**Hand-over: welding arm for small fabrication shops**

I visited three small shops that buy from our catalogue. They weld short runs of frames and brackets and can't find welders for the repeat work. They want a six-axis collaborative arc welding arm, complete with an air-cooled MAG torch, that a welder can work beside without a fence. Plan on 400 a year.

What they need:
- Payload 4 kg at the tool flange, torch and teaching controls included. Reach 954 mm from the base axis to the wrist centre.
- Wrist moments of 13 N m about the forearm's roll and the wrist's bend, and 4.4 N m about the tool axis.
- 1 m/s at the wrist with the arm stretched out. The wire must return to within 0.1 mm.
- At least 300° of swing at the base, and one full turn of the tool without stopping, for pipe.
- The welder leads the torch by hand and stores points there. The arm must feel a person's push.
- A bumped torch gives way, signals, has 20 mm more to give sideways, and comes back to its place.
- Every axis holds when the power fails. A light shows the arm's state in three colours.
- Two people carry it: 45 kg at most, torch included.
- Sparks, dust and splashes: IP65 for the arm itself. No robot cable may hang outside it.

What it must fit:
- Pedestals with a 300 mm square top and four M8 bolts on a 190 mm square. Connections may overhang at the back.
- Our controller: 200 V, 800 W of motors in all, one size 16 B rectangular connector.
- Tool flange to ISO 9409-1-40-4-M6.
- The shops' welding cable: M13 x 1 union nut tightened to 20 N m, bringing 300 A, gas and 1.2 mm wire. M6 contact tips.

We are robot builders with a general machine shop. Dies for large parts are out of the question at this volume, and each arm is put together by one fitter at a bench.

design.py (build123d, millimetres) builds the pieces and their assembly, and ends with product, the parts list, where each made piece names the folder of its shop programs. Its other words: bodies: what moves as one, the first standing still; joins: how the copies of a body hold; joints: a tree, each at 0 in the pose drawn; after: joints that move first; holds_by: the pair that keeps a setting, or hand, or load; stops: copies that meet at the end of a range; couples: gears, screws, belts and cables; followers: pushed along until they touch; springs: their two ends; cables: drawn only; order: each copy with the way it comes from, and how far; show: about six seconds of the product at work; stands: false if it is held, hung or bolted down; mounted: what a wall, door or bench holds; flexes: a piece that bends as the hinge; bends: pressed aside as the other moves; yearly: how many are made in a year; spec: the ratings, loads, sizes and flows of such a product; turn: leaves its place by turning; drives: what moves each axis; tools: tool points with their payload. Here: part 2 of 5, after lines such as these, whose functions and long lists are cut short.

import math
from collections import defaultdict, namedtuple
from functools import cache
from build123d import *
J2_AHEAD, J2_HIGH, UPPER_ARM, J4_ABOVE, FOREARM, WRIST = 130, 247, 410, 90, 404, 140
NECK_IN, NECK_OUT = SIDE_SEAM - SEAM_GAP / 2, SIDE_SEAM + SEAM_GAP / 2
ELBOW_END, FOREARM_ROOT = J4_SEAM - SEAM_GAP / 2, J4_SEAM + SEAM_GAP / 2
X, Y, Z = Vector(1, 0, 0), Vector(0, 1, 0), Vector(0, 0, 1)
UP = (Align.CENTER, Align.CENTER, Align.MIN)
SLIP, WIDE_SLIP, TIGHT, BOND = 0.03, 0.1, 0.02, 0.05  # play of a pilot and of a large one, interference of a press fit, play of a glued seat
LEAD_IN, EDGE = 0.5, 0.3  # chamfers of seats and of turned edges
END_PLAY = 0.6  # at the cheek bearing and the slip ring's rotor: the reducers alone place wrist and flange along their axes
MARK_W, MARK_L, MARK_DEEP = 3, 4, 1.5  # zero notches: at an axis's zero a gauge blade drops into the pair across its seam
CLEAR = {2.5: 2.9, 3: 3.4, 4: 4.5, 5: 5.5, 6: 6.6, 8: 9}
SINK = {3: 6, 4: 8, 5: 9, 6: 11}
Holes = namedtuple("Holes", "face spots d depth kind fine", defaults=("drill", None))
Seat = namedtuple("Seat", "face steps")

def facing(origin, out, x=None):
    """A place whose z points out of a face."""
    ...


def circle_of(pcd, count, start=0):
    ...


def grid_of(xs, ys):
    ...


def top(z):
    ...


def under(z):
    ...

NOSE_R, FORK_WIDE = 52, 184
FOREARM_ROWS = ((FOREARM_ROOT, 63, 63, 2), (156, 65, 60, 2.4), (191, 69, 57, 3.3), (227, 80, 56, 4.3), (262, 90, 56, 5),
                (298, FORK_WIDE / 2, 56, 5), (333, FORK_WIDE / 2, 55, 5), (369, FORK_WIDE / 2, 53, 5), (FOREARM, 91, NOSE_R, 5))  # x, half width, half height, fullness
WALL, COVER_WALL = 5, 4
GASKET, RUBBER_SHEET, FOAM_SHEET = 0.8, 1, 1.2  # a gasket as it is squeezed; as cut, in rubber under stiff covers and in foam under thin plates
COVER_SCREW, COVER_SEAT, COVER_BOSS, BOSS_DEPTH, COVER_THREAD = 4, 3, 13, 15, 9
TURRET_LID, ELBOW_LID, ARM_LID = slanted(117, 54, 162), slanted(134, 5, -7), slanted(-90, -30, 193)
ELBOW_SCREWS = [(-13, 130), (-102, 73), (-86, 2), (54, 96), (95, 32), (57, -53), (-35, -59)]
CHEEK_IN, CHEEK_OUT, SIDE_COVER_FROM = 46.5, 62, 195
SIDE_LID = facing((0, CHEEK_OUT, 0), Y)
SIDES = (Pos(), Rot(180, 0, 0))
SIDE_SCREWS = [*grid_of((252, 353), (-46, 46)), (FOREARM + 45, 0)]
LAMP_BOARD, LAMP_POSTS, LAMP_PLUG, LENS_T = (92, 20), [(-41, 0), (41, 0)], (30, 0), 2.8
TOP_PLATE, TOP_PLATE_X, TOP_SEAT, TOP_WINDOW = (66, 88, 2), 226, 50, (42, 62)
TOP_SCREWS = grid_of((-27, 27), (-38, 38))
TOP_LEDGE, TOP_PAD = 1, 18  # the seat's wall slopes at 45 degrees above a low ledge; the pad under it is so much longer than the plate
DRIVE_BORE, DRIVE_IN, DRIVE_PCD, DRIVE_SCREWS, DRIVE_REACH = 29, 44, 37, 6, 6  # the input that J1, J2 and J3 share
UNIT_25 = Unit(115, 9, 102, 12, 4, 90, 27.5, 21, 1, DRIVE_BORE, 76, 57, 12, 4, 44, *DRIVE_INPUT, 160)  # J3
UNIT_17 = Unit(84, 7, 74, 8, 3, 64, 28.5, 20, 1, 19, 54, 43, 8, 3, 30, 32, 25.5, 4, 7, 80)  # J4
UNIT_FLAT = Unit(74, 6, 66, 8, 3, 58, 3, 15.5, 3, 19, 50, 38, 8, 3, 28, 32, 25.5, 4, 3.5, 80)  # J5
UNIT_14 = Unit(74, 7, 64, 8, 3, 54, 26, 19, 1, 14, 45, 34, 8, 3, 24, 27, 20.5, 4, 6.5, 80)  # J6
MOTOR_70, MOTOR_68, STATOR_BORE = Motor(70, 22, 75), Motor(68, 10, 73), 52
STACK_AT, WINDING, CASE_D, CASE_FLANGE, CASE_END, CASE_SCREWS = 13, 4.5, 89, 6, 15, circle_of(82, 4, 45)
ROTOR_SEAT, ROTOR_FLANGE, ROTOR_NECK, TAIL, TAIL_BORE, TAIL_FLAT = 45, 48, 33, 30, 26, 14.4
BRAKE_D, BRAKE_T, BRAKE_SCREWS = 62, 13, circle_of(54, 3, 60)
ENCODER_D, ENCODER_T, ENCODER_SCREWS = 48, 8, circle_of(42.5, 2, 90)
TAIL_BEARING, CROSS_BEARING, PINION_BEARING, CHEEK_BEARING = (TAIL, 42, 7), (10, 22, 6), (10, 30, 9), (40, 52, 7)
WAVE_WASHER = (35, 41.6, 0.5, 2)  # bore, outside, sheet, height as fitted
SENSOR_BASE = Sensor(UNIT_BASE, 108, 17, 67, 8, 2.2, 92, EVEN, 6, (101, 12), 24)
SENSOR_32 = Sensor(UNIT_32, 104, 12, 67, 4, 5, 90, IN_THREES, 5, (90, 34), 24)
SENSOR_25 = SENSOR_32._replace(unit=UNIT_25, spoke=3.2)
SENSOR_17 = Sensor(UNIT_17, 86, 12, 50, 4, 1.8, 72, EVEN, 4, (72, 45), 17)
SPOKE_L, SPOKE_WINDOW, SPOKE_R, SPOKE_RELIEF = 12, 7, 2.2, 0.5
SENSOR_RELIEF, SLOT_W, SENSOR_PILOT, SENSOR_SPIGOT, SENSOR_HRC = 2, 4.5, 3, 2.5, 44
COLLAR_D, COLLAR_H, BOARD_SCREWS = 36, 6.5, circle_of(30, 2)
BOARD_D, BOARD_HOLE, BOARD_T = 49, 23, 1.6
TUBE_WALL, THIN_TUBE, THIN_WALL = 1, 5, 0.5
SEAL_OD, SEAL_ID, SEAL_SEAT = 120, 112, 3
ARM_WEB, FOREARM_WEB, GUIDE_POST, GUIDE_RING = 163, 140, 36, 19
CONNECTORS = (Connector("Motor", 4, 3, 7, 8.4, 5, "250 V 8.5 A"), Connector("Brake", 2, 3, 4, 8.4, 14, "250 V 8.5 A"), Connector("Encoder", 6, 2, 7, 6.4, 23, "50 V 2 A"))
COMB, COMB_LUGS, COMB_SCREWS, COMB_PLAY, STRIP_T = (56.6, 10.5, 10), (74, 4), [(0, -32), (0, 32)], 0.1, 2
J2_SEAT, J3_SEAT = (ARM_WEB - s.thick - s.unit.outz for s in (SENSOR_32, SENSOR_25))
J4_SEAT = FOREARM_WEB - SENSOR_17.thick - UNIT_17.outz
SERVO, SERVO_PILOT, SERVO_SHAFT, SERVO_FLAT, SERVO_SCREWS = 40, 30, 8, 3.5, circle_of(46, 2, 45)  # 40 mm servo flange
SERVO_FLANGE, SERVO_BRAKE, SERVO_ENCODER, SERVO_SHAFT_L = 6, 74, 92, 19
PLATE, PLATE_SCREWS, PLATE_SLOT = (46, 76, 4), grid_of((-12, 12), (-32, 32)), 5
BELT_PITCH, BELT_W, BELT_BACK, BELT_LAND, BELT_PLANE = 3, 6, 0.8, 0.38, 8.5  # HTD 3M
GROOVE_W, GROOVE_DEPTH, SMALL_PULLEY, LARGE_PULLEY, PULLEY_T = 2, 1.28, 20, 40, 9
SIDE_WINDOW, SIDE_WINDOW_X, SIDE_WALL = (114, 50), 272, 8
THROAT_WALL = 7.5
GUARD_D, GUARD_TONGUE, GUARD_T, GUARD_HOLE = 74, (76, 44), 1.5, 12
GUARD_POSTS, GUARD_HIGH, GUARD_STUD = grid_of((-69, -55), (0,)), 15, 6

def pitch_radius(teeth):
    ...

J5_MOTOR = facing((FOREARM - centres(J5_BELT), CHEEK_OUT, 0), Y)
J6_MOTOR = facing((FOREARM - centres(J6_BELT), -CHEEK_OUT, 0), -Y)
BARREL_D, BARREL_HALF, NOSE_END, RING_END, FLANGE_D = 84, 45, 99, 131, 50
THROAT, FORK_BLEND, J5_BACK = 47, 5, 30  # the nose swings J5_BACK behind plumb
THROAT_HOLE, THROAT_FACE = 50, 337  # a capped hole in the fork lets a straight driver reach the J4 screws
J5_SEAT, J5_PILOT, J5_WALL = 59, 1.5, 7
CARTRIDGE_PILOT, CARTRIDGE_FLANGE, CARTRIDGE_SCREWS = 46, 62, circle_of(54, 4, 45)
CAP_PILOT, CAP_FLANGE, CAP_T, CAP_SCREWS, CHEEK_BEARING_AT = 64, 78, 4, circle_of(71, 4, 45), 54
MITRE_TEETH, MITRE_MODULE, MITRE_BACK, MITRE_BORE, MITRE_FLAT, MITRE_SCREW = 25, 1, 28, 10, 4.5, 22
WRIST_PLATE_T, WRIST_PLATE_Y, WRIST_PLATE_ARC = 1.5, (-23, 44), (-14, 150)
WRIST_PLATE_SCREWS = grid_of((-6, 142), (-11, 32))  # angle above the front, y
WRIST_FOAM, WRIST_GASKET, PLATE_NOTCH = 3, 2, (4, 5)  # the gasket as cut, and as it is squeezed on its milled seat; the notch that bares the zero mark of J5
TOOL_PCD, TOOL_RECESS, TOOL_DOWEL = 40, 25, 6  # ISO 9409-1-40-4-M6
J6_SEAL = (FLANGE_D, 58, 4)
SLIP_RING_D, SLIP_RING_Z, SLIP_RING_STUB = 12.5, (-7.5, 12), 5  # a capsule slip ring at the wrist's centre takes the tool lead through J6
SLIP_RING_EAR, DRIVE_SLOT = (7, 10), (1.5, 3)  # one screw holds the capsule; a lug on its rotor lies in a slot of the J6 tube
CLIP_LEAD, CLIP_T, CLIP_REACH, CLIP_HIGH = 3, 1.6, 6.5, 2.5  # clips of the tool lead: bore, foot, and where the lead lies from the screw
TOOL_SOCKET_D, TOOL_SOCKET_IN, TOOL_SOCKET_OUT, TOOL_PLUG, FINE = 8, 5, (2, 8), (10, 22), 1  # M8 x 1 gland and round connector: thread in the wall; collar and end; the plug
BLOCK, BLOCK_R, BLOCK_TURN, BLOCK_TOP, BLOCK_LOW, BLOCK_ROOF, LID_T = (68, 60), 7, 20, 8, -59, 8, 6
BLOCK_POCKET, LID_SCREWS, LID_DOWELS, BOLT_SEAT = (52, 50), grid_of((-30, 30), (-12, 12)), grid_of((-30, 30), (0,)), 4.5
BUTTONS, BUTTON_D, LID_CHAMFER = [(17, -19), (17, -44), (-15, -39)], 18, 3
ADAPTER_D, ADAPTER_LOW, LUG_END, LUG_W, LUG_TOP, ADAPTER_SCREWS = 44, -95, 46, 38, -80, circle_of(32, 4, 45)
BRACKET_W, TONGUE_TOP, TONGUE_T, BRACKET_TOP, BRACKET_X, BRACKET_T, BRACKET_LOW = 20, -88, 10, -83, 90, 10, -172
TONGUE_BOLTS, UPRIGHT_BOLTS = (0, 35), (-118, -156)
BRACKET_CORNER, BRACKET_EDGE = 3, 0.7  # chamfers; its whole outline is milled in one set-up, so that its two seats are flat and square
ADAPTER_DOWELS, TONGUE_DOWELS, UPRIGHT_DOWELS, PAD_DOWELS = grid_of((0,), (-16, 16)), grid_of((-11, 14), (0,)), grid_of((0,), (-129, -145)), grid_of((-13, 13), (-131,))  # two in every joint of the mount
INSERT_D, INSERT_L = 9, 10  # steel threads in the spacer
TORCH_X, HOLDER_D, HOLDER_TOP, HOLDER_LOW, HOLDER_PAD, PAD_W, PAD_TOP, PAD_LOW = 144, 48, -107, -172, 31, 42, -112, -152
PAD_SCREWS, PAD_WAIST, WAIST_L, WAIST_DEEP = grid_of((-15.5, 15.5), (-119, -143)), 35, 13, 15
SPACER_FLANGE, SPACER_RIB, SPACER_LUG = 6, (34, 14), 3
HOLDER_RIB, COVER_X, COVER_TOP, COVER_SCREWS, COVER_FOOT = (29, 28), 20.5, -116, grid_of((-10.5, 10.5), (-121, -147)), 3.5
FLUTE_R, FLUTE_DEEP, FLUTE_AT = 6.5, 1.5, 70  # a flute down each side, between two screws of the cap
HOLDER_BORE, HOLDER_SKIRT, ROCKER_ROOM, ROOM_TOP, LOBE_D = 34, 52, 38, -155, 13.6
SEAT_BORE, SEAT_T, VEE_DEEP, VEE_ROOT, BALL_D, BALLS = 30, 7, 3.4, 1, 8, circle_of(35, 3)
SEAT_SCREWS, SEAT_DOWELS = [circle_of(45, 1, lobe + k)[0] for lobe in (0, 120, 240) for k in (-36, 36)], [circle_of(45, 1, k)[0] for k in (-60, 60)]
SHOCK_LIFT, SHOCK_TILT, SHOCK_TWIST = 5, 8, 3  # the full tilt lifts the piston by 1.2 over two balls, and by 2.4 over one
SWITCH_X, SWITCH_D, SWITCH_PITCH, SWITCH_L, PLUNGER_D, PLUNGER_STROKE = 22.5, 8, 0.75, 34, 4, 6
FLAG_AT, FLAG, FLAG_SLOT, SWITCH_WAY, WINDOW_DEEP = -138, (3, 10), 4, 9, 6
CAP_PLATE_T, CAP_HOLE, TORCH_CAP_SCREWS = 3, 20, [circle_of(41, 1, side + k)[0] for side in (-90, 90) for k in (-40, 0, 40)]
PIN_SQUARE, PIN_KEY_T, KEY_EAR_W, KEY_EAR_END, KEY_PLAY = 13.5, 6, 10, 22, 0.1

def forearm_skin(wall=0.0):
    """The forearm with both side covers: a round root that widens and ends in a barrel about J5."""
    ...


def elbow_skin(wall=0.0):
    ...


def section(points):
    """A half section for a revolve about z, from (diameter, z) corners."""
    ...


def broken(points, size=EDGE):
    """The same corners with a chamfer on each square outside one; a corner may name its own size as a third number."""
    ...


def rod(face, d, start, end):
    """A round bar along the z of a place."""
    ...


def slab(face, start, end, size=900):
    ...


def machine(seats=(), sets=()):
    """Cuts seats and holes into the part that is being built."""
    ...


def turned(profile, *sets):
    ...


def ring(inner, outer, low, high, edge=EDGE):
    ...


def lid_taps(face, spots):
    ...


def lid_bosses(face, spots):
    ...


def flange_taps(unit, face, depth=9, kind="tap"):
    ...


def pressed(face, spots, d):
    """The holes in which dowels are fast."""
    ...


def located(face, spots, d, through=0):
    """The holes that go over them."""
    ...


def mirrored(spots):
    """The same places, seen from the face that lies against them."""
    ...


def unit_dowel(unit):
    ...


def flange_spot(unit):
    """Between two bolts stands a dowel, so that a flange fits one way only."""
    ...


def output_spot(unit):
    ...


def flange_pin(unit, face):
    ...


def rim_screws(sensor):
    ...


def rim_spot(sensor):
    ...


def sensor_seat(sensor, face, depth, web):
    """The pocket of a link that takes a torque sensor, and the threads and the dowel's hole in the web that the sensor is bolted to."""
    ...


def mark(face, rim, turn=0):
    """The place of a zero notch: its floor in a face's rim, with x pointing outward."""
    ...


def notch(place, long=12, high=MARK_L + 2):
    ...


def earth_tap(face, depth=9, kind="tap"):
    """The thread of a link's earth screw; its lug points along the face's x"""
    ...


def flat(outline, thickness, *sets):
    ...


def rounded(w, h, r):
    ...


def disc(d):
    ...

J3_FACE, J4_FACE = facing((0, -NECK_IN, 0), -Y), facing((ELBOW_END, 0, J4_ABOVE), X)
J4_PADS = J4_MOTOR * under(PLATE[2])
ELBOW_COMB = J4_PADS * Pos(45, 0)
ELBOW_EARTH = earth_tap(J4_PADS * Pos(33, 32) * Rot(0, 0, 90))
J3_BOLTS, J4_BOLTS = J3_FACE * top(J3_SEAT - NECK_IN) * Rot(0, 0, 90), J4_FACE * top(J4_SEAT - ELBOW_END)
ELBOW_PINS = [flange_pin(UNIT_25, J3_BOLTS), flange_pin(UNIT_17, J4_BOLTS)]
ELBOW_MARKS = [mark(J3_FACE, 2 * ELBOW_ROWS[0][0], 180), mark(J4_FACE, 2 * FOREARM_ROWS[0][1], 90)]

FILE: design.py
ELBOW_SEATS = [Seat(J3_FACE, [(UNIT_25.od + 1, NECK_IN - J3_SEAT), (UNIT_25.body, NECK_IN - J3_SEAT + 15)]),
               Seat(J4_FACE, [(UNIT_17.od + 2, ELBOW_END - J4_SEAT), (UNIT_17.body, ELBOW_END - J4_SEAT + 12)])]
ELBOW_HOLES = [flange_taps(UNIT_25, J3_BOLTS), flange_taps(UNIT_17, J4_BOLTS, 7),
               lid_taps(ELBOW_LID, ELBOW_SCREWS), Holes(J4_PADS, PLATE_SCREWS, 4, 9, "tap"), Holes(ELBOW_COMB, COMB_SCREWS, 4, 9, "tap"), ELBOW_EARTH]
PAD, PAD_PLACES = (74, 13), grid_of((18,), (-32, 32))


def motor_pads(stock=0):
    return [J4_PADS * Pos(x, y, stock) * Solid.extrude(rounded(*PAD, 5), (0, 0, -60 - stock)) for x, y in PAD_PLACES]


@cache
def elbow_room(stock=0):
    with BuildPart() as room:
        add(elbow_skin(WALL))
        add(slab(J3_FACE, 5, J3_SEAT - NECK_IN - 14, 260), mode=Mode.SUBTRACT)
        add(slab(J4_FACE, 5, J4_SEAT - ELBOW_END - 11, 140), mode=Mode.SUBTRACT)
        add(lid_bosses(ELBOW_LID, ELBOW_SCREWS) + motor_pads(stock), mode=Mode.SUBTRACT)
        add(rod(J3_FACE, UNIT_25.body + 3, J3_SEAT - NECK_IN - 14, J3_SEAT - NECK_IN - UNIT_25.depth - CASE_FLANGE - 5))
    return room.part


def make_elbow_housing():
    with BuildPart() as elbow:
        add(elbow_skin())
        add(elbow_room(), mode=Mode.SUBTRACT)
        add(slab(ELBOW_LID, 0, 200), mode=Mode.SUBTRACT)
        add([notch(place) for place in ELBOW_MARKS], mode=Mode.SUBTRACT)
        machine(ELBOW_SEATS, ELBOW_HOLES + ELBOW_PINS)
    return elbow.part


# ================================================================ forearm
ROOT_FACE, FOREARM_WEB_T = facing((FOREARM_ROOT, 0, 0), -X), 9
ROOT_STEPS, ROOT_TAPS, ROOT_PIN = sensor_seat(SENSOR_17, ROOT_FACE, FOREARM_WEB - FOREARM_ROOT, FOREARM_WEB_T)
J5_CHEEK, J6_CHEEK = facing((FOREARM, CHEEK_OUT, 0), Y), facing((FOREARM, -CHEEK_OUT, 0), -Y)
THROAT_AT, TOP_AT, CHEEK_T = facing((THROAT_FACE, 0, 0), X), Pos(TOP_PLATE_X, 0, TOP_SEAT), CHEEK_OUT - CHEEK_IN
FOREARM_COMB = facing((258, -CHEEK_OUT, 0), -Y, -X)  # across the window, under the side cover
FOREARM_CLAMP = Holes(Pos(214, 10, -40), [(0, 0)], 4, 9.5, "tap")  # on a boss under the top window
FOREARM_EARTH = earth_tap(SIDE_LID * Pos(208, 0), SIDE_WALL, "tap through")
J5_DEPTH = CHEEK_OUT - J5_SEAT + UNIT_FLAT.ft
J5_PIN = Holes(J5_CHEEK * top(-J5_DEPTH), mirrored(flange_spot(UNIT_FLAT)), 3, CHEEK_T - J5_DEPTH, "ream through")
FOREARM_MARKS = [mark(ROOT_FACE, 2 * FOREARM_ROWS[0][1], -90), facing((FOREARM + NOSE_R - MARK_DEEP, CHEEK_IN + MARK_L + 1, 0), X, -Y)]
FOREARM_CLIP = Holes(SIDE_LID, [(330, -34)], 3, 7, "tap")  # for the clip of the tool lead
FOREARM_GUARD = Holes(J5_CHEEK, GUARD_POSTS, 3, GUARD_STUD + 1, "tap")  # for the spacers of the belt guard
FOREARM_SEATS = [Seat(ROOT_FACE, [(SEAL_OD, SEAL_SEAT), *ROOT_STEPS]),
                 Seat(J5_CHEEK, [(UNIT_FLAT.od + 1, J5_DEPTH), (UNIT_FLAT.body, CHEEK_T + 1)]),
                 Seat(J6_CHEEK, [(CAP_FLANGE + 1, CAP_T), (CAP_PILOT, CHEEK_T + 1)]),
                 Seat(THROAT_AT * top(FOREARM - THROAT - THROAT_FACE), [(THROAT_HOLE + 5, FOREARM - THROAT - THROAT_FACE), (THROAT_HOLE, FOREARM - THROAT - THROAT_FACE + THROAT_WALL + 1)])]
FOREARM_HOLES = [ROOT_TAPS, flange_taps(UNIT_FLAT, J5_CHEEK * top(-J5_DEPTH), CHEEK_T - J5_DEPTH, "tap through"), Holes(J6_CHEEK * top(-CAP_T), CAP_SCREWS, 3, 7.5, "tap"),
                 *[lid_taps(side * SIDE_LID, SIDE_SCREWS) for side in SIDES], *[Holes(m, PLATE_SCREWS, 4, SIDE_WALL, "tap through") for m in (J5_MOTOR, J6_MOTOR)],
                 Holes(FOREARM_COMB, COMB_SCREWS, 4, SIDE_WALL, "tap through"), Holes(TOP_AT, TOP_SCREWS, 3, 7, "tap")]


def scoops(wall=0.0):
    """Where the wrist's nose swings into the fork, above and below."""
    with BuildPart() as scoop:
        with BuildSketch(Plane.XY.offset(-30)):
            with Locations((100, 0)):
                SlotCenterToCenter(200, 2 * (CHEEK_IN + wall))
        extrude(amount=170)
    return [side * Pos(FOREARM, 0, 0) * Rot(0, -J5_BACK, 0) * scoop.part for side in SIDES]


@cache
def forearm_outside():
    with BuildPart() as forearm:
        add(forearm_skin())
        for scoop in scoops():
            add(scoop, mode=Mode.SUBTRACT)
        fillet([edge for edge in forearm.edges().filter_by(GeomType.BSPLINE) if 1 < abs(edge.center().Y) < CHEEK_IN + 1 and edge.center().X > FOREARM - 2 * THROAT], FORK_BLEND)
        with BuildSketch(Plane.XY.offset(-80)):  # room for the wrist's barrel
            with Locations((FOREARM - THROAT + 60, 0)):
                RectangleRounded(120, 2 * CHEEK_IN, 4)
        extrude(amount=160, mode=Mode.SUBTRACT)
    return forearm.part


@cache
def forearm_room():
    front = FOREARM_WEB + FOREARM_WEB_T
    with BuildPart() as room:
        add(forearm_skin(WALL))
        with BuildSketch(Plane.XY.offset(-60)):
            with Locations(((front + THROAT_FACE - THROAT_WALL) / 2, 0)):
                RectangleRounded(THROAT_FACE - THROAT_WALL - front, 2 * (CHEEK_OUT - SIDE_WALL), 6)
        extrude(amount=120, mode=Mode.INTERSECT)
        for scoop in scoops(WALL):
            add(scoop, mode=Mode.SUBTRACT)
        extrude(TOP_AT * top(-11) * rounded(TOP_PLATE[0] + TOP_PAD, 130, 5), amount=30, mode=Mode.SUBTRACT)
        extrude(TOP_AT * top(-14) * rounded(*TOP_WINDOW, 8), amount=30)
        add(rod(FOREARM_CLAMP.face, COVER_BOSS, -BOSS_DEPTH, 0), mode=Mode.SUBTRACT)
        for side in SIDES:
            add([rod(side * SIDE_LID * Pos(x, y), COVER_BOSS, -BOSS_DEPTH, 0) for x, y in SIDE_SCREWS[:2]], mode=Mode.SUBTRACT)
        extrude(SIDE_LID * Pos(SIDE_WINDOW_X, 0, -CHEEK_OUT) * rounded(*SIDE_WINDOW, 5), amount=FORK_WIDE / 2 + 5, both=True)
    return room.part


def top_seat():
    return rounded(TOP_PLATE[0] + 2, TOP_PLATE[1] + 2, 7)


def make_forearm():
    with BuildPart() as forearm:
        add(forearm_outside())
        add(forearm_room(), mode=Mode.SUBTRACT)
        for side in SIDES:  # joint faces of the side covers
            with Locations(side * SIDE_LID * Pos(SIDE_COVER_FROM + 150, 0, 20)):
                Box(300, 140, 40, mode=Mode.SUBTRACT)
        extrude(TOP_AT * top_seat(), amount=TOP_LEDGE, mode=Mode.SUBTRACT)
        extrude(TOP_AT * top(TOP_LEDGE) * top_seat(), amount=9, taper=-45, mode=Mode.SUBTRACT)
        add([notch(place) for place in FOREARM_MARKS], mode=Mode.SUBTRACT)
        machine(FOREARM_SEATS, [*FOREARM_HOLES, FOREARM_EARTH, FOREARM_CLAMP, FOREARM_CLIP, FOREARM_GUARD, ROOT_PIN, J5_PIN])
    return forearm.part


def make_top_plate():
    return flat(rounded(*TOP_PLATE[:2], 6), TOP_PLATE[2], Holes(top(TOP_PLATE[2]), TOP_SCREWS, CLEAR[3], TOP_PLATE[2]))


def make_top_gasket():
    return flat(rounded(*TOP_PLATE[:2], 6) - rounded(*TOP_WINDOW, 8), FOAM_SHEET, Holes(top(FOAM_SHEET), TOP_SCREWS, CLEAR[3], FOAM_SHEET))


# ================================================================ wrist
J5_FACE, CROSS_FACE, J6_FACE = facing((0, BARREL_HALF, 0), Y), facing((0, -BARREL_HALF, 0), -Y), under(-NOSE_END)
J5_INSIDE = 2 * BARREL_HALF - J5_PILOT - J5_WALL
PLATE_INSIDE = BARREL_D / 2 - WRIST_PLATE_T
PLATE_SEAT_R = PLATE_INSIDE - WRIST_GASKET


def radial(angle, y, r):
    return Rot(0, 90 - angle, 0) * Pos(0, y, r)


WRIST_SEATS = [Seat(J5_FACE, [(UNIT_FLAT.outd + SLIP, J5_PILOT)]), Seat(CROSS_FACE, [(CARTRIDGE_PILOT, J5_INSIDE)]),
               Seat(J6_FACE, [(UNIT_14.body, 16)]), Seat(under(-MITRE_BACK - 12), [(PINION_BEARING[1] + SLIP, 15)])]
WRIST_HOLES = [Holes(J5_FACE * top(-J5_PILOT), circle_of(UNIT_FLAT.opcd, UNIT_FLAT.on), CLEAR[3], J5_WALL), Holes(J5_FACE * top(-J5_PILOT), [(0, 0)], THIN_TUBE + BOND, J5_WALL),
               Holes(CROSS_FACE, CARTRIDGE_SCREWS, 3, 10, "tap through"), flange_taps(UNIT_14, J6_FACE, 8),
               *[Holes(radial(a, y, PLATE_SEAT_R), [(0, 0)], 3, 5.5, "tap") for a, y in WRIST_PLATE_SCREWS]]
WRIST_PINS = [Holes(J5_FACE * top(-J5_PILOT), mirrored(output_spot(UNIT_FLAT)), 3, J5_WALL, "ream through"), flange_pin(UNIT_14, J6_FACE)]
J5_PIN_IN = 5.5  # the first is pressed so far in that it passes the fork's cheek
WRIST_MARKS = [mark(J5_FACE, 2 * PLATE_SEAT_R), mark(J6_FACE, BARREL_D, -BLOCK_TURN)]  # J6 is at zero when the flange's dowel stands under the second
SLIP_RING_TAPS = Holes(J5_FACE * top(-J5_PILOT), grid_of((-11, 11), (0,)), 3, J5_WALL, "tap through")


def plate_sector(inner, outer, more=0.0):
    (a, b), (y0, y1) = WRIST_PLATE_ARC, WRIST_PLATE_Y
    strip = Face(Wire.make_polygon([(inner, y0 - more, 0), (outer, y0 - more, 0), (outer, y1 + 3 * more, 0), (inner, y1 + 3 * more, 0)]))
    return Rot(0, more - a, 0) * Solid.revolve(strip, b - a + 2 * more, Axis((0, 0, 0), -Y))


@cache
def wrist_outside():
    with BuildPart() as wrist:
        add(rod(J5_FACE, BARREL_D, 0, -2 * BARREL_HALF))
        revolve(section([(0, -NOSE_END), (BARREL_D, -NOSE_END), (BARREL_D, -59), (BARREL_D - 11, -12), (0, -12)]), Axis.Z)
        add(plate_sector(PLATE_SEAT_R, BARREL_D / 2 + 2, 1), mode=Mode.SUBTRACT)
    return wrist.part


@cache
def wrist_room():
    with BuildPart() as room:
        add(rod(J5_FACE, BARREL_D - 16, -10, 10 - 2 * BARREL_HALF))
        split(bisect_by=Plane.XY.offset(2 - MITRE_BACK))
        revolve(section([(0, 15 - NOSE_END), (60, 15 - NOSE_END), (68, 19 - NOSE_END), (68, -48), (58, -MITRE_BACK - 12), (0, -MITRE_BACK - 12)]), Axis.Z)
        extrude(radial(68, 10, 20) * rounded(44, 44, 8), amount=30)  # window under the wrist plate
        add([rod(radial(a, y, PLATE_SEAT_R), 10, -10, 0) for a, y in WRIST_PLATE_SCREWS], mode=Mode.SUBTRACT)
    return room.part


def make_wrist_body():
    with BuildPart() as wrist:
        add(wrist_outside())
        add(wrist_room(), mode=Mode.SUBTRACT)
        add([notch(place) for place in WRIST_MARKS], mode=Mode.SUBTRACT)
        machine(WRIST_SEATS, [*WRIST_HOLES, *WRIST_PINS, SLIP_RING_TAPS])
    return wrist.part


def rolled_sheet(inner, thickness):
    with BuildPart() as sheet:
        add(plate_sector(inner, inner + thickness))
        with Locations((inner, WRIST_PLATE_Y[1], 0)):
            Box(10, 2 * PLATE_NOTCH[0], PLATE_NOTCH[1], mode=Mode.SUBTRACT)
        machine(sets=[Holes(radial(a, y, inner + thickness + 1), [(0, 0)], CLEAR[3], thickness + 2) for a, y in WRIST_PLATE_SCREWS])
    return sheet.part


def make_wrist_plate():
    return rolled_sheet(PLATE_INSIDE, WRIST_PLATE_T)


def make_wrist_gasket():
    return rolled_sheet(PLATE_SEAT_R, WRIST_FOAM)


# The J6 cross shaft and its carriers are measured along J5 from the wrist's centre
CROSS_END, CROSS_SEAT = CHEEK_BEARING_AT + CHEEK_BEARING[2], CROSS_BEARING[1] - 0.01
CARTRIDGE = broken([(CROSS_SEAT, MITRE_BACK), (30, MITRE_BACK), (30, 35), (CARTRIDGE_PILOT - SLIP, 35), (CARTRIDGE_PILOT - SLIP, BARREL_HALF), (CARTRIDGE_FLANGE, BARREL_HALF),
                    (CARTRIDGE_FLANGE, BARREL_HALF + 5), (43, BARREL_HALF + 5), (43, CHEEK_BEARING_AT), (CHEEK_BEARING[0] + TIGHT, CHEEK_BEARING_AT), (CHEEK_BEARING[0] + TIGHT, CROSS_END),
                    (CROSS_SEAT, CROSS_END), (CROSS_SEAT, CROSS_END - CROSS_BEARING[2]), (19.5, CROSS_END - CROSS_BEARING[2]),
                    (19.5, MITRE_BACK + CROSS_BEARING[2]), (CROSS_SEAT, MITRE_BACK + CROSS_BEARING[2])])
CARTRIDGE_HOLES = [Holes(top(BARREL_HALF + 5), CARTRIDGE_SCREWS, CLEAR[3], 5)]
BEARING_CAP = broken([(CHEEK_BEARING[1] + SLIP, CHEEK_BEARING_AT), (CAP_PILOT - WIDE_SLIP, CHEEK_BEARING_AT), (CAP_PILOT - WIDE_SLIP, CHEEK_OUT - CAP_T), (CAP_FLANGE, CHEEK_OUT - CAP_T),
                      (CAP_FLANGE, CHEEK_OUT + 1), (49, CHEEK_OUT + 1), (49, CROSS_END + END_PLAY), (CHEEK_BEARING[1] + SLIP, CROSS_END + END_PLAY)])
BEARING_CAP_HOLES = [Holes(top(CHEEK_OUT + 1), CAP_SCREWS, CLEAR[3], CAP_T + 1)]
PULLEY_AT, SHAFT_END, MITRE_TOE = CHEEK_OUT + PLATE[2], CHEEK_OUT + SERVO_SHAFT_L, 11
CROSS_SHAFT = broken([(0, MITRE_TOE), (MITRE_BORE - 0.01, MITRE_TOE), (MITRE_BORE - 0.01, CROSS_END), (12.5, CROSS_END), (12.5, PULLEY_AT), (SERVO_SHAFT - 0.01, PULLEY_AT), (SERVO_SHAFT - 0.01, SHAFT_END), (0, SHAFT_END)])
CROSS_FLATS = [(MITRE_FLAT, MITRE_SCREW - 4, MITRE_SCREW + 4), (SERVO_FLAT, SHAFT_END - 8, SHAFT_END)]  # height over the axis, from, to
J6_INPUT = NOSE_END - UNIT_14.depth - UNIT_14.reach
PINION_BORE = THIN_TUBE + 1.5
PINION_SHAFT = broken([(PINION_BORE, MITRE_TOE), (MITRE_BORE - 0.01, MITRE_TOE), (MITRE_BORE - 0.01, MITRE_BACK + PINION_BEARING[2]), (14, MITRE_BACK + PINION_BEARING[2]), (14, J6_INPUT - 4),
                       (UNIT_14.ind, J6_INPUT - 4), (UNIT_14.ind, J6_INPUT), (UNIT_14.bore - SLIP, J6_INPUT), (UNIT_14.bore - SLIP, J6_INPUT + 4), (PINION_BORE, J6_INPUT + 4)])
PINION_HOLES = [Holes(top(J6_INPUT), circle_of(UNIT_14.ipcd, UNIT_14.inn), CLEAR[3], 4)]


def with_flats(profile, flats, *sets):
    with BuildPart() as shaft:
        add(turned(profile, *sets))
        for high, start, end in flats:
            with Locations((high, 0, start)):
                Box(5, 30, end - start, align=(Align.MIN, Align.CENTER, Align.MIN), mode=Mode.SUBTRACT)
    return shaft.part


def make_bevel_cartridge():
    return turned(CARTRIDGE, *CARTRIDGE_HOLES)


def make_bearing_cap():
    return turned(BEARING_CAP, *BEARING_CAP_HOLES)


def make_cross_shaft():
    return with_flats(CROSS_SHAFT, CROSS_FLATS)


def make_pinion_shaft():
    return with_flats(PINION_SHAFT, CROSS_FLATS[:1], *PINION_HOLES)


# Ring and flange are measured from the seat of the J6 reducer toward the tool
RING_L, FLANGE_L = RING_END - NOSE_END, WRIST - NOSE_END
BRIGHT_RING = broken([(UNIT_14.od + SLIP, 0.3), (BARREL_D, 0.3), (BARREL_D, RING_L - 8), (BARREL_D - 1, RING_L - 7.5), (BARREL_D - 1, RING_L, 0.8), (FLANGE_D + 1, RING_L), (FLANGE_D + 1, RING_L - 6),
                      (J6_SEAL[1], RING_L - 6), (J6_SEAL[1], UNIT_14.ft), (UNIT_14.od + SLIP, UNIT_14.ft)])
BRIGHT_RING_HOLES = [Holes(top(RING_L), circle_of(UNIT_14.pcd, UNIT_14.n), SINK[3], 4, "sink"), Holes(top(RING_L - 4), circle_of(UNIT_14.pcd, UNIT_14.n), CLEAR[3], RING_L - 4 - UNIT_14.ft)]
TOOL_FLANGE = broken([(THIN_TUBE + BOND, UNIT_14.outz - 2.5), (UNIT_14.recess - SLIP, UNIT_14.outz - 2.5), (UNIT_14.recess - SLIP, UNIT_14.outz), (FLANGE_D - 0.02, UNIT_14.outz, 0.8), (FLANGE_D - 0.02, FLANGE_L, 0.5),
                      (TOOL_RECESS, FLANGE_L), (TOOL_RECESS, FLANGE_L - 6), (THIN_TUBE + BOND, FLANGE_L - 6, 0)])
FLANGE_SCREWS, FLANGE_SINK = circle_of(UNIT_14.opcd, UNIT_14.on, 22.5), 15
TOOL_FLANGE_HOLES = [Holes(top(FLANGE_L), FLANGE_SCREWS, SINK[3], FLANGE_SINK, "sink"), Holes(top(FLANGE_L - FLANGE_SINK), FLANGE_SCREWS, CLEAR[3], FLANGE_L - FLANGE_SINK - UNIT_14.outz),
                     Holes(top(FLANGE_L), circle_of(TOOL_PCD, 4, 45), 6, 10, "tap"), Holes(top(FLANGE_L), circle_of(TOOL_PCD, 1), TOOL_DOWEL, 8, "ream"),
                     Holes(top(FLANGE_L - 6), [(0, 0)], TOOL_SOCKET_D, TOOL_SOCKET_IN + 1, "tap", FINE)]
FLANGE_PIN = pressed(under(UNIT_14.outz), mirrored(circle_of(UNIT_14.opcd, 1, 180)), 3)

def make_bright_ring():
    return turned(BRIGHT_RING, *BRIGHT_RING_HOLES)


def make_tool_flange():
    return turned(TOOL_FLANGE, *TOOL_FLANGE_HOLES, FLANGE_PIN)


# ================================================================ direct drives: z runs backward from the reducer's rear face
def case_length(m):
    return STACK_AT + m.stack + CASE_END


def tail_race(m):
    """Where the tail bearing begins. Its outer ring floats, and a wave washer behind it takes out its play."""
    return case_length(m) - WAVE_WASHER[3] - TAIL_BEARING[2]


def case_profile(m):
    shoulder, end, race = STACK_AT + m.stack, case_length(m), TAIL_BEARING[1] + 0.02
    return broken([(m.od + BOND, 0, LEAD_IN), (CASE_D, 0), (CASE_D, CASE_FLANGE), (m.case, CASE_FLANGE), (m.case, end), (race, end),
                   (race, shoulder + WINDING + 1), (m.od - 3, shoulder + WINDING + 1), (m.od - 3, shoulder), (m.od + BOND, shoulder)])


def case_holes(m):
    return [Holes(under(0), CASE_SCREWS, CLEAR[3], CASE_FLANGE), Holes(top(case_length(m)), BRAKE_SCREWS, 3, CASE_END - WINDING - 1, "tap through"),
            Holes(facing((m.case / 2, 0, STACK_AT + m.stack + 2.5), X), [(0, 0)], 5, 8)]  # the last one lets the motor's leads out


def rotor_profile(m):
    pilot, hub, race, end = DRIVE_BORE - SLIP, STACK_AT + m.stack, tail_race(m), case_length(m) + BRAKE_T + ENCODER_T - 2
    return broken([(TAIL_BORE, DRIVE_REACH - 4), (pilot, DRIVE_REACH - 4), (pilot, DRIVE_REACH), (ROTOR_FLANGE, DRIVE_REACH), (ROTOR_FLANGE, STACK_AT), (ROTOR_SEAT - BOND, STACK_AT), (ROTOR_SEAT - BOND, hub),
                   (ROTOR_NECK, hub), (ROTOR_NECK, race), (TAIL + 0.01, race), (TAIL + 0.01, case_length(m) - 1), (TAIL - BOND, case_length(m) - 0.5), (TAIL - BOND, end), (TAIL_BORE, end)])


def rotor_holes(m):
    """The counterbores run through the hub, inside the magnet ring, so that a key reaches the screws at any time."""
    spots, head = circle_of(DRIVE_PCD, DRIVE_SCREWS), STACK_AT - 3.2
    return [Holes(top(tail_race(m)), spots, SINK[3], tail_race(m) - head, "sink"), Holes(top(head), spots, CLEAR[3], head - DRIVE_REACH)]


def rotor_flats(m):
    return [(TAIL_FLAT, case_length(m) + 1, case_length(m) + BRAKE_T + ENCODER_T - 2)]


def make_motor_housing_70():
    return turned(case_profile(MOTOR_70), *case_holes(MOTOR_70))


def make_motor_housing_68():
    return turned(case_profile(MOTOR_68), *case_holes(MOTOR_68))


def make_rotor_shaft_70():
    return with_flats(rotor_profile(MOTOR_70), rotor_flats(MOTOR_70), *rotor_holes(MOTOR_70))


def make_rotor_shaft_68():
    return with_flats(rotor_profile(MOTOR_68), rotor_flats(MOTOR_68), *rotor_holes(MOTOR_68))


# ================================================================ torque sensors: a hub on the reducer's output, thin spokes, a rim on the link
def collar_top(s):
    return s.thick + COLLAR_H


def sensor_profile(s, stock=0):
    """stock: what is left on its two pilots and its two faces, to be ground after hardening."""
    spigot, rim, face = s.unit.recess - SLIP + 2 * stock, s.od - WIDE_SLIP + 2 * stock, s.thick + stock
    return broken([(s.tube + BOND, -SENSOR_SPIGOT), (spigot, -SENSOR_SPIGOT), (spigot, -stock), (s.hub, -stock), (s.hub, SENSOR_RELIEF), (rim, SENSOR_RELIEF), (rim, face, LEAD_IN + 2 * stock),
                   (COLLAR_D, face), (COLLAR_D, collar_top(s)), (s.tube + BOND, collar_top(s))])


def sensor_holes(s):
    rim, sunk = rim_screws(s), (s.thick - SENSOR_RELIEF) / 2 + 0.2
    return [Holes(top(s.thick), circle_of(s.unit.opcd, s.unit.on), CLEAR[s.unit.om], s.thick), Holes(top(collar_top(s)), BOARD_SCREWS, 3, 7, "tap"),
            Holes(under(SENSOR_RELIEF), rim, SINK[s.m], sunk, "sink"), Holes(under(SENSOR_RELIEF + sunk), rim, CLEAR[s.m], s.thick - SENSOR_RELIEF - sunk),
            Holes(top(s.thick), output_spot(s.unit), unit_dowel(s.unit), s.thick, "ream through"), pressed(top(s.thick), rim_spot(s), 3)]


def hub_pin(s):
    """The dowel that stands out of the hub toward the reducer."""
    return pressed(under(0), mirrored(output_spot(s.unit)), unit_dowel(s.unit))


@cache
def sensor_gap(s):
    """The gap between two spokes: a slot round the hub, with a window beside each spoke."""
    root, step = s.hub / 2 + 0.25, 360 / s.spokes
    with BuildSketch() as gap:
        Circle(root + SLOT_W)
        for turn, align in ((0, Align.MIN), (step, Align.MAX)):
            Rectangle(root + SPOKE_L, s.spoke / 2 + SPOKE_WINDOW, turn, (Align.MIN, align))
        Circle(root, mode=Mode.SUBTRACT)
        for turn, side, align in ((0, 1, Align.MIN), (step, -1, Align.MAX)):
            with Locations(Rot(0, 0, turn) * Pos(0, side * s.spoke / 2)):
                Rectangle(2 * s.od, s.od, align=(Align.CENTER, align), mode=Mode.INTERSECT)
        fillet([v for v in gap.vertices() if abs(math.hypot(v.X, v.Y) - root - SLOT_W) > 0.01], SPOKE_R)
    return gap.sketch.face()


def spoke_relief(s):
    """The top of each spoke is set back, so that it does not rub on the link."""
    return Pos(s.hub / 2 + 0.25 + SPOKE_L / 2, 0) * rounded(SPOKE_L, s.spoke + 2 * SPOKE_WINDOW - 4, SPOKE_R)


def torque_sensor(s):
    with BuildPart() as sensor:
        add(turned(sensor_profile(s), *sensor_holes(s)))
        for k in range(s.spokes):
            turn = Rot(0, 0, 360 * k / s.spokes)
            extrude(turn * top(1) * sensor_gap(s), amount=s.thick, dir=Z, mode=Mode.SUBTRACT)
            extrude(turn * top(s.thick - SPOKE_RELIEF) * spoke_relief(s), amount=1, dir=Z, mode=Mode.SUBTRACT)
    return sensor.part


def gauge_places(s):
    """Each channel has a half bridge on the flanks of two opposite spokes, so that tilt and side force cancel."""
    return [Rot(0, 0, turn) * facing((s.hub / 2 + 0.25 + SPOKE_L / 2, s.spoke / 2, (SENSOR_RELIEF + s.thick - SPOKE_RELIEF) / 2), Y) for turn in range(0, 360, 90)]


def make_base_sensor():
    return torque_sensor(SENSOR_BASE)


def make_torque_sensor_32():
    return torque_sensor(SENSOR_32)


def make_torque_sensor_25():
    return torque_sensor(SENSOR_25)


def make_torque_sensor_17():
    return torque_sensor(SENSOR_17)


def make_sensor_board():
    return flat(disc(BOARD_D) - disc(BOARD_HOLE), BOARD_T, Holes(top(BOARD_T), BOARD_SCREWS, 3.2, BOARD_T))


def make_lamp_board():
    return flat(rounded(*LAMP_BOARD, 2), BOARD_T, Holes(top(BOARD_T), LAMP_POSTS, 3.2, BOARD_T))


def drive_length(unit, m):
    return unit.outz + unit.depth + case_length(m) + BRAKE_T + ENCODER_T


# Tubes that keep the cables off the spinning shafts: diameter, wall, length
J1_TUBE, J2_TUBE, J3_TUBE = ((s.tube, TUBE_WALL, collar_top(s) + drive_length(s.unit, m)) for s, m in ((SENSOR_BASE, MOTOR_68), (SENSOR_32, MOTOR_70), (SENSOR_25, MOTOR_68)))
J4_TUBE = (SENSOR_17.tube, TUBE_WALL, collar_top(SENSOR_17) + UNIT_17.outz + UNIT_17.depth + UNIT_17.reach + PULLEY_T + 1)
SLIP_RING_SHOULDER = SLIP_RING_Z[0] - 1
J6_TUBE_TOP = SLIP_RING_SHOULDER - END_PLAY
J5_TUBE, J6_TUBE = (THIN_TUBE, THIN_WALL, 39), (THIN_TUBE, THIN_WALL, NOSE_END + UNIT_14.outz + 5 + J6_TUBE_TOP)


def tube(d, wall, length):
    return turned(ring(d - 2 * wall, d, 0, length, 0))


def make_base_tube():
    return tube(*J1_TUBE)


def make_cable_tube_32():
    return tube(*J2_TUBE)


def make_cable_tube_25():
    return tube(*J3_TUBE)


def make_cable_tube_17():
    return tube(*J4_TUBE)


def make_lead_tube_j5():
    return tube(*J5_TUBE)


def make_lead_tube_j6():
    with BuildPart() as slotted:
        add(tube(*J6_TUBE))
        Box(2 * THIN_TUBE, *DRIVE_SLOT, align=UP, mode=Mode.SUBTRACT)
    return slotted.part


# The slip ring's holder reaches from the J5 wall to the wrist's centre, and keeps the lead off the mitre gears
RING_ARM, RING_ARM_Z, RING_FOOT, RING_FOOT_TOP = SLIP_RING_D + 3, (-7, -3), (30, 4), 4
RING_SHELF, RING_CLIP = (22, 7), Pos(-CLIP_REACH, 25, RING_ARM_Z[1])  # the arm widens to take two screws: width, and where it begins
RING_WALL = BARREL_HALF - J5_PILOT - J5_WALL
RING_FOOT_FACE = facing((0, RING_WALL - RING_FOOT[1], 0), -Y)
SLIP_RING_HOLES = [Holes(top(RING_ARM_Z[1]), [(0, 0)], SLIP_RING_D, RING_ARM_Z[1] - RING_ARM_Z[0], "ream through"),
                   Holes(RING_FOOT_FACE, SLIP_RING_TAPS.spots, CLEAR[3], RING_FOOT[1]), Holes(RING_FOOT_FACE, [(0, 0)], THIN_TUBE - 1, RING_FOOT[1]),
                   Holes(top(RING_ARM_Z[1]), [SLIP_RING_EAR, tuple(RING_CLIP.position)[:2]], 3, RING_ARM_Z[1] - RING_ARM_Z[0], "tap through")]


def slip_ring_arm():
    wide, start = RING_SHELF
    with BuildSketch() as outline:
        Circle(RING_ARM / 2)
        Polygon((RING_ARM / 2, 0), (wide / 2, start), (wide / 2, RING_WALL), (-wide / 2, RING_WALL), (-wide / 2, start), (-RING_ARM / 2, 0), align=None)
        with Locations((0, RING_WALL)):
            Rectangle(*RING_FOOT, align=(Align.CENTER, Align.MAX))
        fillet([v for v in outline.vertices() if abs(v.X) < wide / 2 + 0.01 and -0.01 < v.Y < RING_WALL - 1], 3.3)
    return outline.sketch.face()


def make_slip_ring_holder():
    with BuildPart() as holder:
        extrude(top(RING_ARM_Z[0]) * slip_ring_arm(), amount=RING_ARM_Z[1] - RING_ARM_Z[0], dir=Z)
        with Locations((0, RING_WALL, RING_ARM_Z[1])):
            Box(*RING_FOOT, RING_FOOT_TOP - RING_ARM_Z[1], align=(Align.CENTER, Align.MAX, Align.MIN))
        machine(sets=SLIP_RING_HOLES)
    return holder.part


# The comb lies over its sockets, between their lugs, and a strip closes it
COMB_HOLES = Holes(facing((0, COMB_LUGS[1], COMB[2] / 2), Y, Z), COMB_SCREWS, CLEAR[4], COMB_LUGS[1])
COMB_ON_STRIP = Pos(-COMB[2] / 2, 0, STRIP_T) * Plane.YZ.location


def comb_outline():
    with BuildSketch() as outline:
        for size in (COMB[:2], COMB_LUGS):
            Rectangle(*size, align=UP[1:])
        for c in CONNECTORS:
            with Locations((-c.at, 0), (c.at, 0)):
                Rectangle(c.wide + 2 * COMB_PLAY, c.high + COMB_PLAY, align=UP[1:], mode=Mode.SUBTRACT)
    return outline.sketch.face()


def make_socket_comb():
    return flat(comb_outline(), COMB[2], COMB_HOLES)


def make_comb_strip():
    return flat(rounded(COMB[2], COMB_LUGS[0], 2), STRIP_T, Holes(top(STRIP_T), COMB_SCREWS, CLEAR[4], STRIP_T))


# ================================================================ belt drives
MOTOR_TAPS = Holes(top(PLATE[2]), SERVO_SCREWS, 4, PLATE[2], "tap through")


def motor_plate_outline():
    with BuildSketch() as outline:
        RectangleRounded(*PLATE[:2], 4)
        Circle(SERVO_PILOT / 2 + 0.1, mode=Mode.SUBTRACT)
        with Locations(*PLATE_SCREWS):  # the plate slides to tension its belt
            SlotCenterToCenter(PLATE_SLOT, CLEAR[4], mode=Mode.SUBTRACT)
    return outline.sketch.face()


def make_motor_plate():
    return flat(motor_plate_outline(), PLATE[2], MOTOR_TAPS)


def guard_outline():
    """A disc under the coil, with a hole for the lead, and a tongue over both runs of the belt."""
    with BuildSketch() as outline:
        Circle(GUARD_D / 2)
        RectangleRounded(*GUARD_TONGUE, 4, align=(Align.MAX, Align.CENTER))
        fillet([v for v in outline.vertices() if abs(math.hypot(v.X, v.Y) - GUARD_D / 2) < 1e-3 and abs(v.Y) > 1], 6)
        Circle(GUARD_HOLE / 2, mode=Mode.SUBTRACT)
    return outline.sketch.face()


def make_belt_guard():
    return flat(guard_outline(), GUARD_T, Holes(top(GUARD_T), GUARD_POSTS, CLEAR[3], GUARD_T))


def tip_diameter(teeth):
    return 2 * (pitch_radius(teeth) - BELT_LAND)


def grooves(teeth):
    with BuildSketch() as cuts:
        with PolarLocations(tip_diameter(teeth) / 2 - GROOVE_DEPTH + 1.5, teeth):
            SlotOverall(3, GROOVE_W)
    return cuts.sketch


LARGE_PULLEY_BLANK = broken([(UNIT_17.ind + SLIP, -2), (42, -2), (42, 1.5), (tip_diameter(LARGE_PULLEY), 1.5), (tip_diameter(LARGE_PULLEY), PULLEY_T, 0), (32, PULLEY_T), (32, 5), (UNIT_17.bore, 5),
                             (UNIT_17.bore, 0), (UNIT_17.ind + SLIP, 0)])
LARGE_PULLEY_HOLES = [Holes(top(5), circle_of(UNIT_17.ipcd, UNIT_17.inn), CLEAR[3], 5)]


def make_large_pulley():
    with BuildPart() as pulley:
        add(turned(LARGE_PULLEY_BLANK, *LARGE_PULLEY_HOLES))
        extrude(top(1.5) * grooves(LARGE_PULLEY), amount=PULLEY_T, mode=Mode.SUBTRACT)
    return pulley.part


# ================================================================ teaching block and bracket
BLOCK_AT = Rot(0, 0, BLOCK_TURN)
BUTTON_FACE = facing((0, -BLOCK[1] / 2, 0), -Y)
TOOL_BOLTS = circle_of(TOOL_PCD, 4, 45)
BLOCK_SEAT = Seat(top(BLOCK_TOP), [(FLANGE_D + 0.02, BLOCK_TOP)])
BLOCK_SOCKET, BLOCK_CLIP_X = facing((12, BLOCK[1] / 2, -42), Y), 16
BLOCK_HOLES = [Holes(top(0), TOOL_BOLTS, CLEAR[6], BLOCK_ROOF), Holes(under(-BLOCK_ROOF), TOOL_BOLTS, SINK[6], BLOCK_ROOF - BOLT_SEAT, "sink"),
               Holes(top(0), [(0, 0)], TOOL_PLUG[0] + 2, BLOCK_ROOF), located(top(0), circle_of(TOOL_PCD, 1), TOOL_DOWEL, BLOCK_ROOF),
               Holes(under(BLOCK_LOW), LID_SCREWS, 3, 8, "tap"), Holes(BUTTON_FACE, BUTTONS, 16, 12, "tap through", FINE), Holes(BLOCK_SOCKET, [(0, 0)], TOOL_SOCKET_D, 6, "tap through", FINE),
               pressed(under(BLOCK_LOW), LID_DOWELS, 4), Holes(top(0), [(-BLOCK_CLIP_X, 0)], 3, BLOCK_ROOF, "tap through")]
BLOCK_CLIP = Rot(0, 0, 180) * Pos(BLOCK_CLIP_X, 0) * under(-BLOCK_ROOF)
BLOCK_FACET = facing((BLOCK[0] / 2 - 17, -BLOCK[1] / 2, BLOCK_TOP), (0.66, -0.66, 0.36))
BLOCK_MARK = mark(top(BLOCK_TOP), BLOCK[0])


def make_button_block():
    with BuildPart() as block:
        extrude(top(BLOCK_LOW) * rounded(*BLOCK, BLOCK_R), amount=BLOCK_TOP - BLOCK_LOW)
        extrude(top(BLOCK_LOW) * rounded(*BLOCK_POCKET, 6.5), amount=-BLOCK_LOW - BLOCK_ROOF, mode=Mode.SUBTRACT)
        add([slab(BLOCK_FACET, 0, 20, 100), notch(BLOCK_MARK)], mode=Mode.SUBTRACT)
        machine([BLOCK_SEAT], BLOCK_HOLES)
    return block.part


LID_HOLES = [Holes(under(0), LID_SCREWS, SINK[3], 3.2, "sink"), Holes(under(3.2), LID_SCREWS, CLEAR[3], LID_T - 3.2), Holes(under(0) * BLOCK_AT, ADAPTER_SCREWS, 4, LID_T, "tap through"),
             located(under(0), LID_DOWELS, 4, LID_T), located(under(0) * BLOCK_AT, ADAPTER_DOWELS, 4, LID_T)]


def make_block_lid():
    with BuildPart() as plate:
        extrude(rounded(*BLOCK, BLOCK_R), amount=LID_T, dir=Z)
        chamfer(plate.edges().group_by(Axis.Z)[0], LID_CHAMFER)
        machine(sets=LID_HOLES)
    return plate.part


ADAPTER_TOP = BLOCK_LOW - LID_T
ADAPTER_HOLES = [Holes(under(ADAPTER_LOW), ADAPTER_SCREWS, SINK[4], 20, "sink"), Holes(under(ADAPTER_LOW + 20), ADAPTER_SCREWS, CLEAR[4], ADAPTER_TOP - ADAPTER_LOW - 20),
                 Holes(under(TONGUE_TOP), [(TONGUE_BOLTS[0], 0)], 6, 12, "tap"), Holes(under(TONGUE_TOP), [(TONGUE_BOLTS[1], 0)], CLEAR[6], LUG_TOP - TONGUE_TOP),
                 pressed(under(TONGUE_TOP), TONGUE_DOWELS, 5), pressed(top(ADAPTER_TOP), ADAPTER_DOWELS, 4)]


def adapter_outline():
    with BuildSketch() as outline:
        Circle(ADAPTER_D / 2)
        with Locations((LUG_END / 2, 0)):
            RectangleRounded(LUG_END, LUG_W, 3)
        fillet(outline.vertices().filter_by_position(Axis.X, 5, 20), 7)
    return outline.sketch.face()


def make_adapter():
    with BuildPart() as adapter:
        extrude(top(ADAPTER_LOW) * adapter_outline(), amount=LUG_TOP - ADAPTER_LOW, dir=Z)
        add(rod(Pos(), ADAPTER_D, LUG_TOP, ADAPTER_TOP))
        with Locations((0, 0, TONGUE_TOP)):  # channel for the bracket's tongue
            Box(3 * LUG_END, BRACKET_W + 0.3, TONGUE_T, align=(Align.CENTER, Align.CENTER, Align.MAX), mode=Mode.SUBTRACT)
        machine(sets=ADAPTER_HOLES)
    return adapter.part


def upright(x, out=-X):
    """A face across the tool's x, on which places are given as (y, z)."""
    return facing((x, 0, 0), out, Z.cross(out))


UPRIGHT_FACE, UPRIGHT_SPOTS = upright(BRACKET_X - BRACKET_T), [(0, z) for z in UPRIGHT_BOLTS]
BRACKET_CLIP = facing((70, BRACKET_W / 2, -95), Y, Z)
BRACKET_HOLES = [Holes(under(TONGUE_TOP - TONGUE_T), [(x, 0) for x in TONGUE_BOLTS], CLEAR[6], TONGUE_T), Holes(UPRIGHT_FACE * top(3), UPRIGHT_SPOTS, SINK[6], 9, "sink"),
                 Holes(UPRIGHT_FACE * top(-6), UPRIGHT_SPOTS, CLEAR[6], BRACKET_T - 6), Holes(upright(BRACKET_X, X), UPRIGHT_DOWELS, 5, BRACKET_T, "ream through"),
                 located(top(TONGUE_TOP), TONGUE_DOWELS, 5, TONGUE_T), Holes(BRACKET_CLIP, [(0, 0)], 3, 6, "tap")]


def bracket_outline():
    low, inner, step = TONGUE_TOP - TONGUE_T, BRACKET_X - BRACKET_T, LUG_END + 4
    with BuildSketch() as outline:
        Polygon((-18, TONGUE_TOP), (-18, low), (inner, low), (inner, BRACKET_LOW + 7), (inner + 7, BRACKET_LOW), (BRACKET_X, BRACKET_LOW), (BRACKET_X, BRACKET_TOP), (step, BRACKET_TOP), (step, TONGUE_TOP), align=None)
        for corner, radius in (((inner, low), 26), ((step, TONGUE_TOP), 3.5)):
            fillet(outline.vertices().sort_by_distance(corner)[0], radius)
        chamfer(outline.vertices().sort_by_distance((BRACKET_X, BRACKET_TOP))[0], BRACKET_CORNER)
    return outline.sketch.face()


def make_angle_bracket():
    with BuildPart() as bracket:
        extrude(Plane.XZ * bracket_outline(), amount=BRACKET_W / 2, both=True)
        chamfer(bracket.faces().filter_by(Plane.XZ).edges(), BRACKET_EDGE)
        machine(sets=BRACKET_HOLES)
    return bracket.part


PAD_X, PAD_MIDDLE = TORCH_X - HOLDER_PAD, PAD_DOWELS[0][1]
SPACER_CLIP = facing((BRACKET_X + 10, SPACER_RIB[0] / 2, PAD_MIDDLE), Y, -X)
SPACER_HOLES = [Holes(upright(BRACKET_X), UPRIGHT_SPOTS, INSERT_D, INSERT_L + 0.5, "tap", FINE), Holes(upright(PAD_X - SPACER_FLANGE), PAD_SCREWS, CLEAR[4], SPACER_FLANGE),
                located(upright(BRACKET_X), UPRIGHT_DOWELS, 5), located(upright(PAD_X, X), PAD_DOWELS, 4), Holes(SPACER_CLIP, [(0, 0)], 3, 5, "tap")]


def spacer_outline():
    """A web with round ends, and a rib on each side."""
    with BuildSketch() as outline:
        with Locations((0, sum(UPRIGHT_BOLTS) / 2)):
            SlotCenterToCenter(UPRIGHT_BOLTS[0] - UPRIGHT_BOLTS[1], BRACKET_W, 90)
        with Locations((0, PAD_MIDDLE)):
            RectangleRounded(*SPACER_RIB, 2)
        fillet([v for v in outline.vertices() if abs(v.X) < BRACKET_W / 2 + 0.01 and abs(v.Y - PAD_MIDDLE) < SPACER_RIB[1] / 2 + 0.01], 3.3)
    return outline.sketch.face()


def make_insulating_spacer():
    with BuildPart() as spacer:
        extrude(upright(BRACKET_X - SPACER_LUG) * spacer_outline(), amount=PAD_X - SPACER_FLANGE - BRACKET_X + SPACER_LUG, dir=X)
        extrude(upright(PAD_X) * Pos(0, (PAD_TOP + PAD_LOW) / 2) * rounded(PAD_W, PAD_TOP - PAD_LOW, 2), amount=SPACER_FLANGE, dir=-X)
        with Locations((BRACKET_X, 0, PAD_MIDDLE)):  # the ribs end in two lugs that take the bracket between them
            Box(2 * SPACER_LUG, BRACKET_W + 0.4, 100, align=(Align.MAX, Align.CENTER, Align.CENTER), mode=Mode.SUBTRACT)
        machine(sets=SPACER_HOLES)
    return spacer.part


# ================================================================ torch: drawn about its own axis
# Current, gas and wire go from the power pin through a flexible conductor to a socket in the stem, and on through the neck's inner tube to the tip.
# A key, bushes, a liner and sleeves keep the current from cap, stem, jacket and nozzle, so nothing on the outside is live but the pin and the tip.
HOLDER_SEAT = Seat(top(HOLDER_TOP), [(HOLDER_BORE, HOLDER_TOP - ROOM_TOP + 1)])
COVER_FACE = upright(COVER_X, X)
SPRING_TOP, PLUNGER_AT = HOLDER_TOP - PIN_KEY_T, FLAG_AT + FLAG[0] / 2
SWITCH_LOW, EAR_DEEP, WAY_DEEP = PLUNGER_AT + PLUNGER_STROKE, PIN_KEY_T + 0.2, HOLDER_TOP - COVER_TOP + 4
HOLDER_HOLES = [Holes(top(HOLDER_TOP), TORCH_CAP_SCREWS, 3, 12, "tap"),
                Holes(upright(-HOLDER_PAD), PAD_SCREWS, 4, 7, "tap"), pressed(upright(-HOLDER_PAD), PAD_DOWELS, 4), Holes(COVER_FACE, COVER_SCREWS, 3, 9, "tap through"),
                Holes(under(HOLDER_LOW), SEAT_SCREWS, 3, 8, "tap"), pressed(under(HOLDER_LOW), SEAT_DOWELS, 3)]


def holder_outline(pad):
    with BuildSketch() as outline:
        Circle(HOLDER_D / 2)
        RectangleRounded(*HOLDER_RIB, 1.5, align=(Align.MIN, Align.CENTER))
        if pad:
            RectangleRounded(HOLDER_PAD, PAD_W, 1.5, align=(Align.MAX, Align.CENTER))
        fillet([v for v in outline.vertices() if abs(math.hypot(v.X, v.Y) - HOLDER_D / 2) < 1e-3 and abs(v.Y) > 1], 6.5)
        with Locations(*[circle_of(HOLDER_D + 2 * (FLUTE_R - FLUTE_DEEP), 1, side * FLUTE_AT)[0] for side in (-1, 1)]):
            Circle(FLUTE_R, mode=Mode.SUBTRACT)
    return outline.sketch.face()


def rocker_outline(hub, arm, blend):
    """A hub with an arm over each ball."""
    with BuildSketch() as outline:
        Circle(hub / 2)
        with Locations(*BALLS):
            Circle(arm / 2)
        fillet([v for v in outline.vertices() if abs(math.hypot(v.X, v.Y) - hub / 2) < 1e-3 and abs(v.Y) > 1], blend)
    return outline.sketch.face()


def pad_waists():
    return [Pos(side * (PAD_WAIST / 2 + 6), PAD_MIDDLE) * rounded(12, WAIST_L, 4.2) for side in (-1, 1)]


def switch_window():
    """Room for the switch and for setting it."""
    low = SWITCH_LOW - 3
    return Pos(0, (COVER_TOP + low) / 2) * rounded(SWITCH_WAY, COVER_TOP - low, 2.7)


def flag_slot():
    """It guides the piston's pin under the plunger."""
    with BuildSketch() as outline:
        with Locations((0, FLAG_AT + SHOCK_LIFT)):
            SlotCenterToCenter(2 * SHOCK_LIFT + 2, FLAG_SLOT, 90)
    return outline.sketch.face()


def switch_way():
    """It is open to the bore, so that the piston goes in with its pin."""
    with BuildSketch() as outline:
        with Locations((SWITCH_X - 5, 0)):
            SlotCenterToCenter(10, SWITCH_WAY)
    return outline.sketch.face()


def ear_notch():
    return Pos(6 - KEY_EAR_END, 0) * rounded(12, KEY_EAR_W, 1.6)
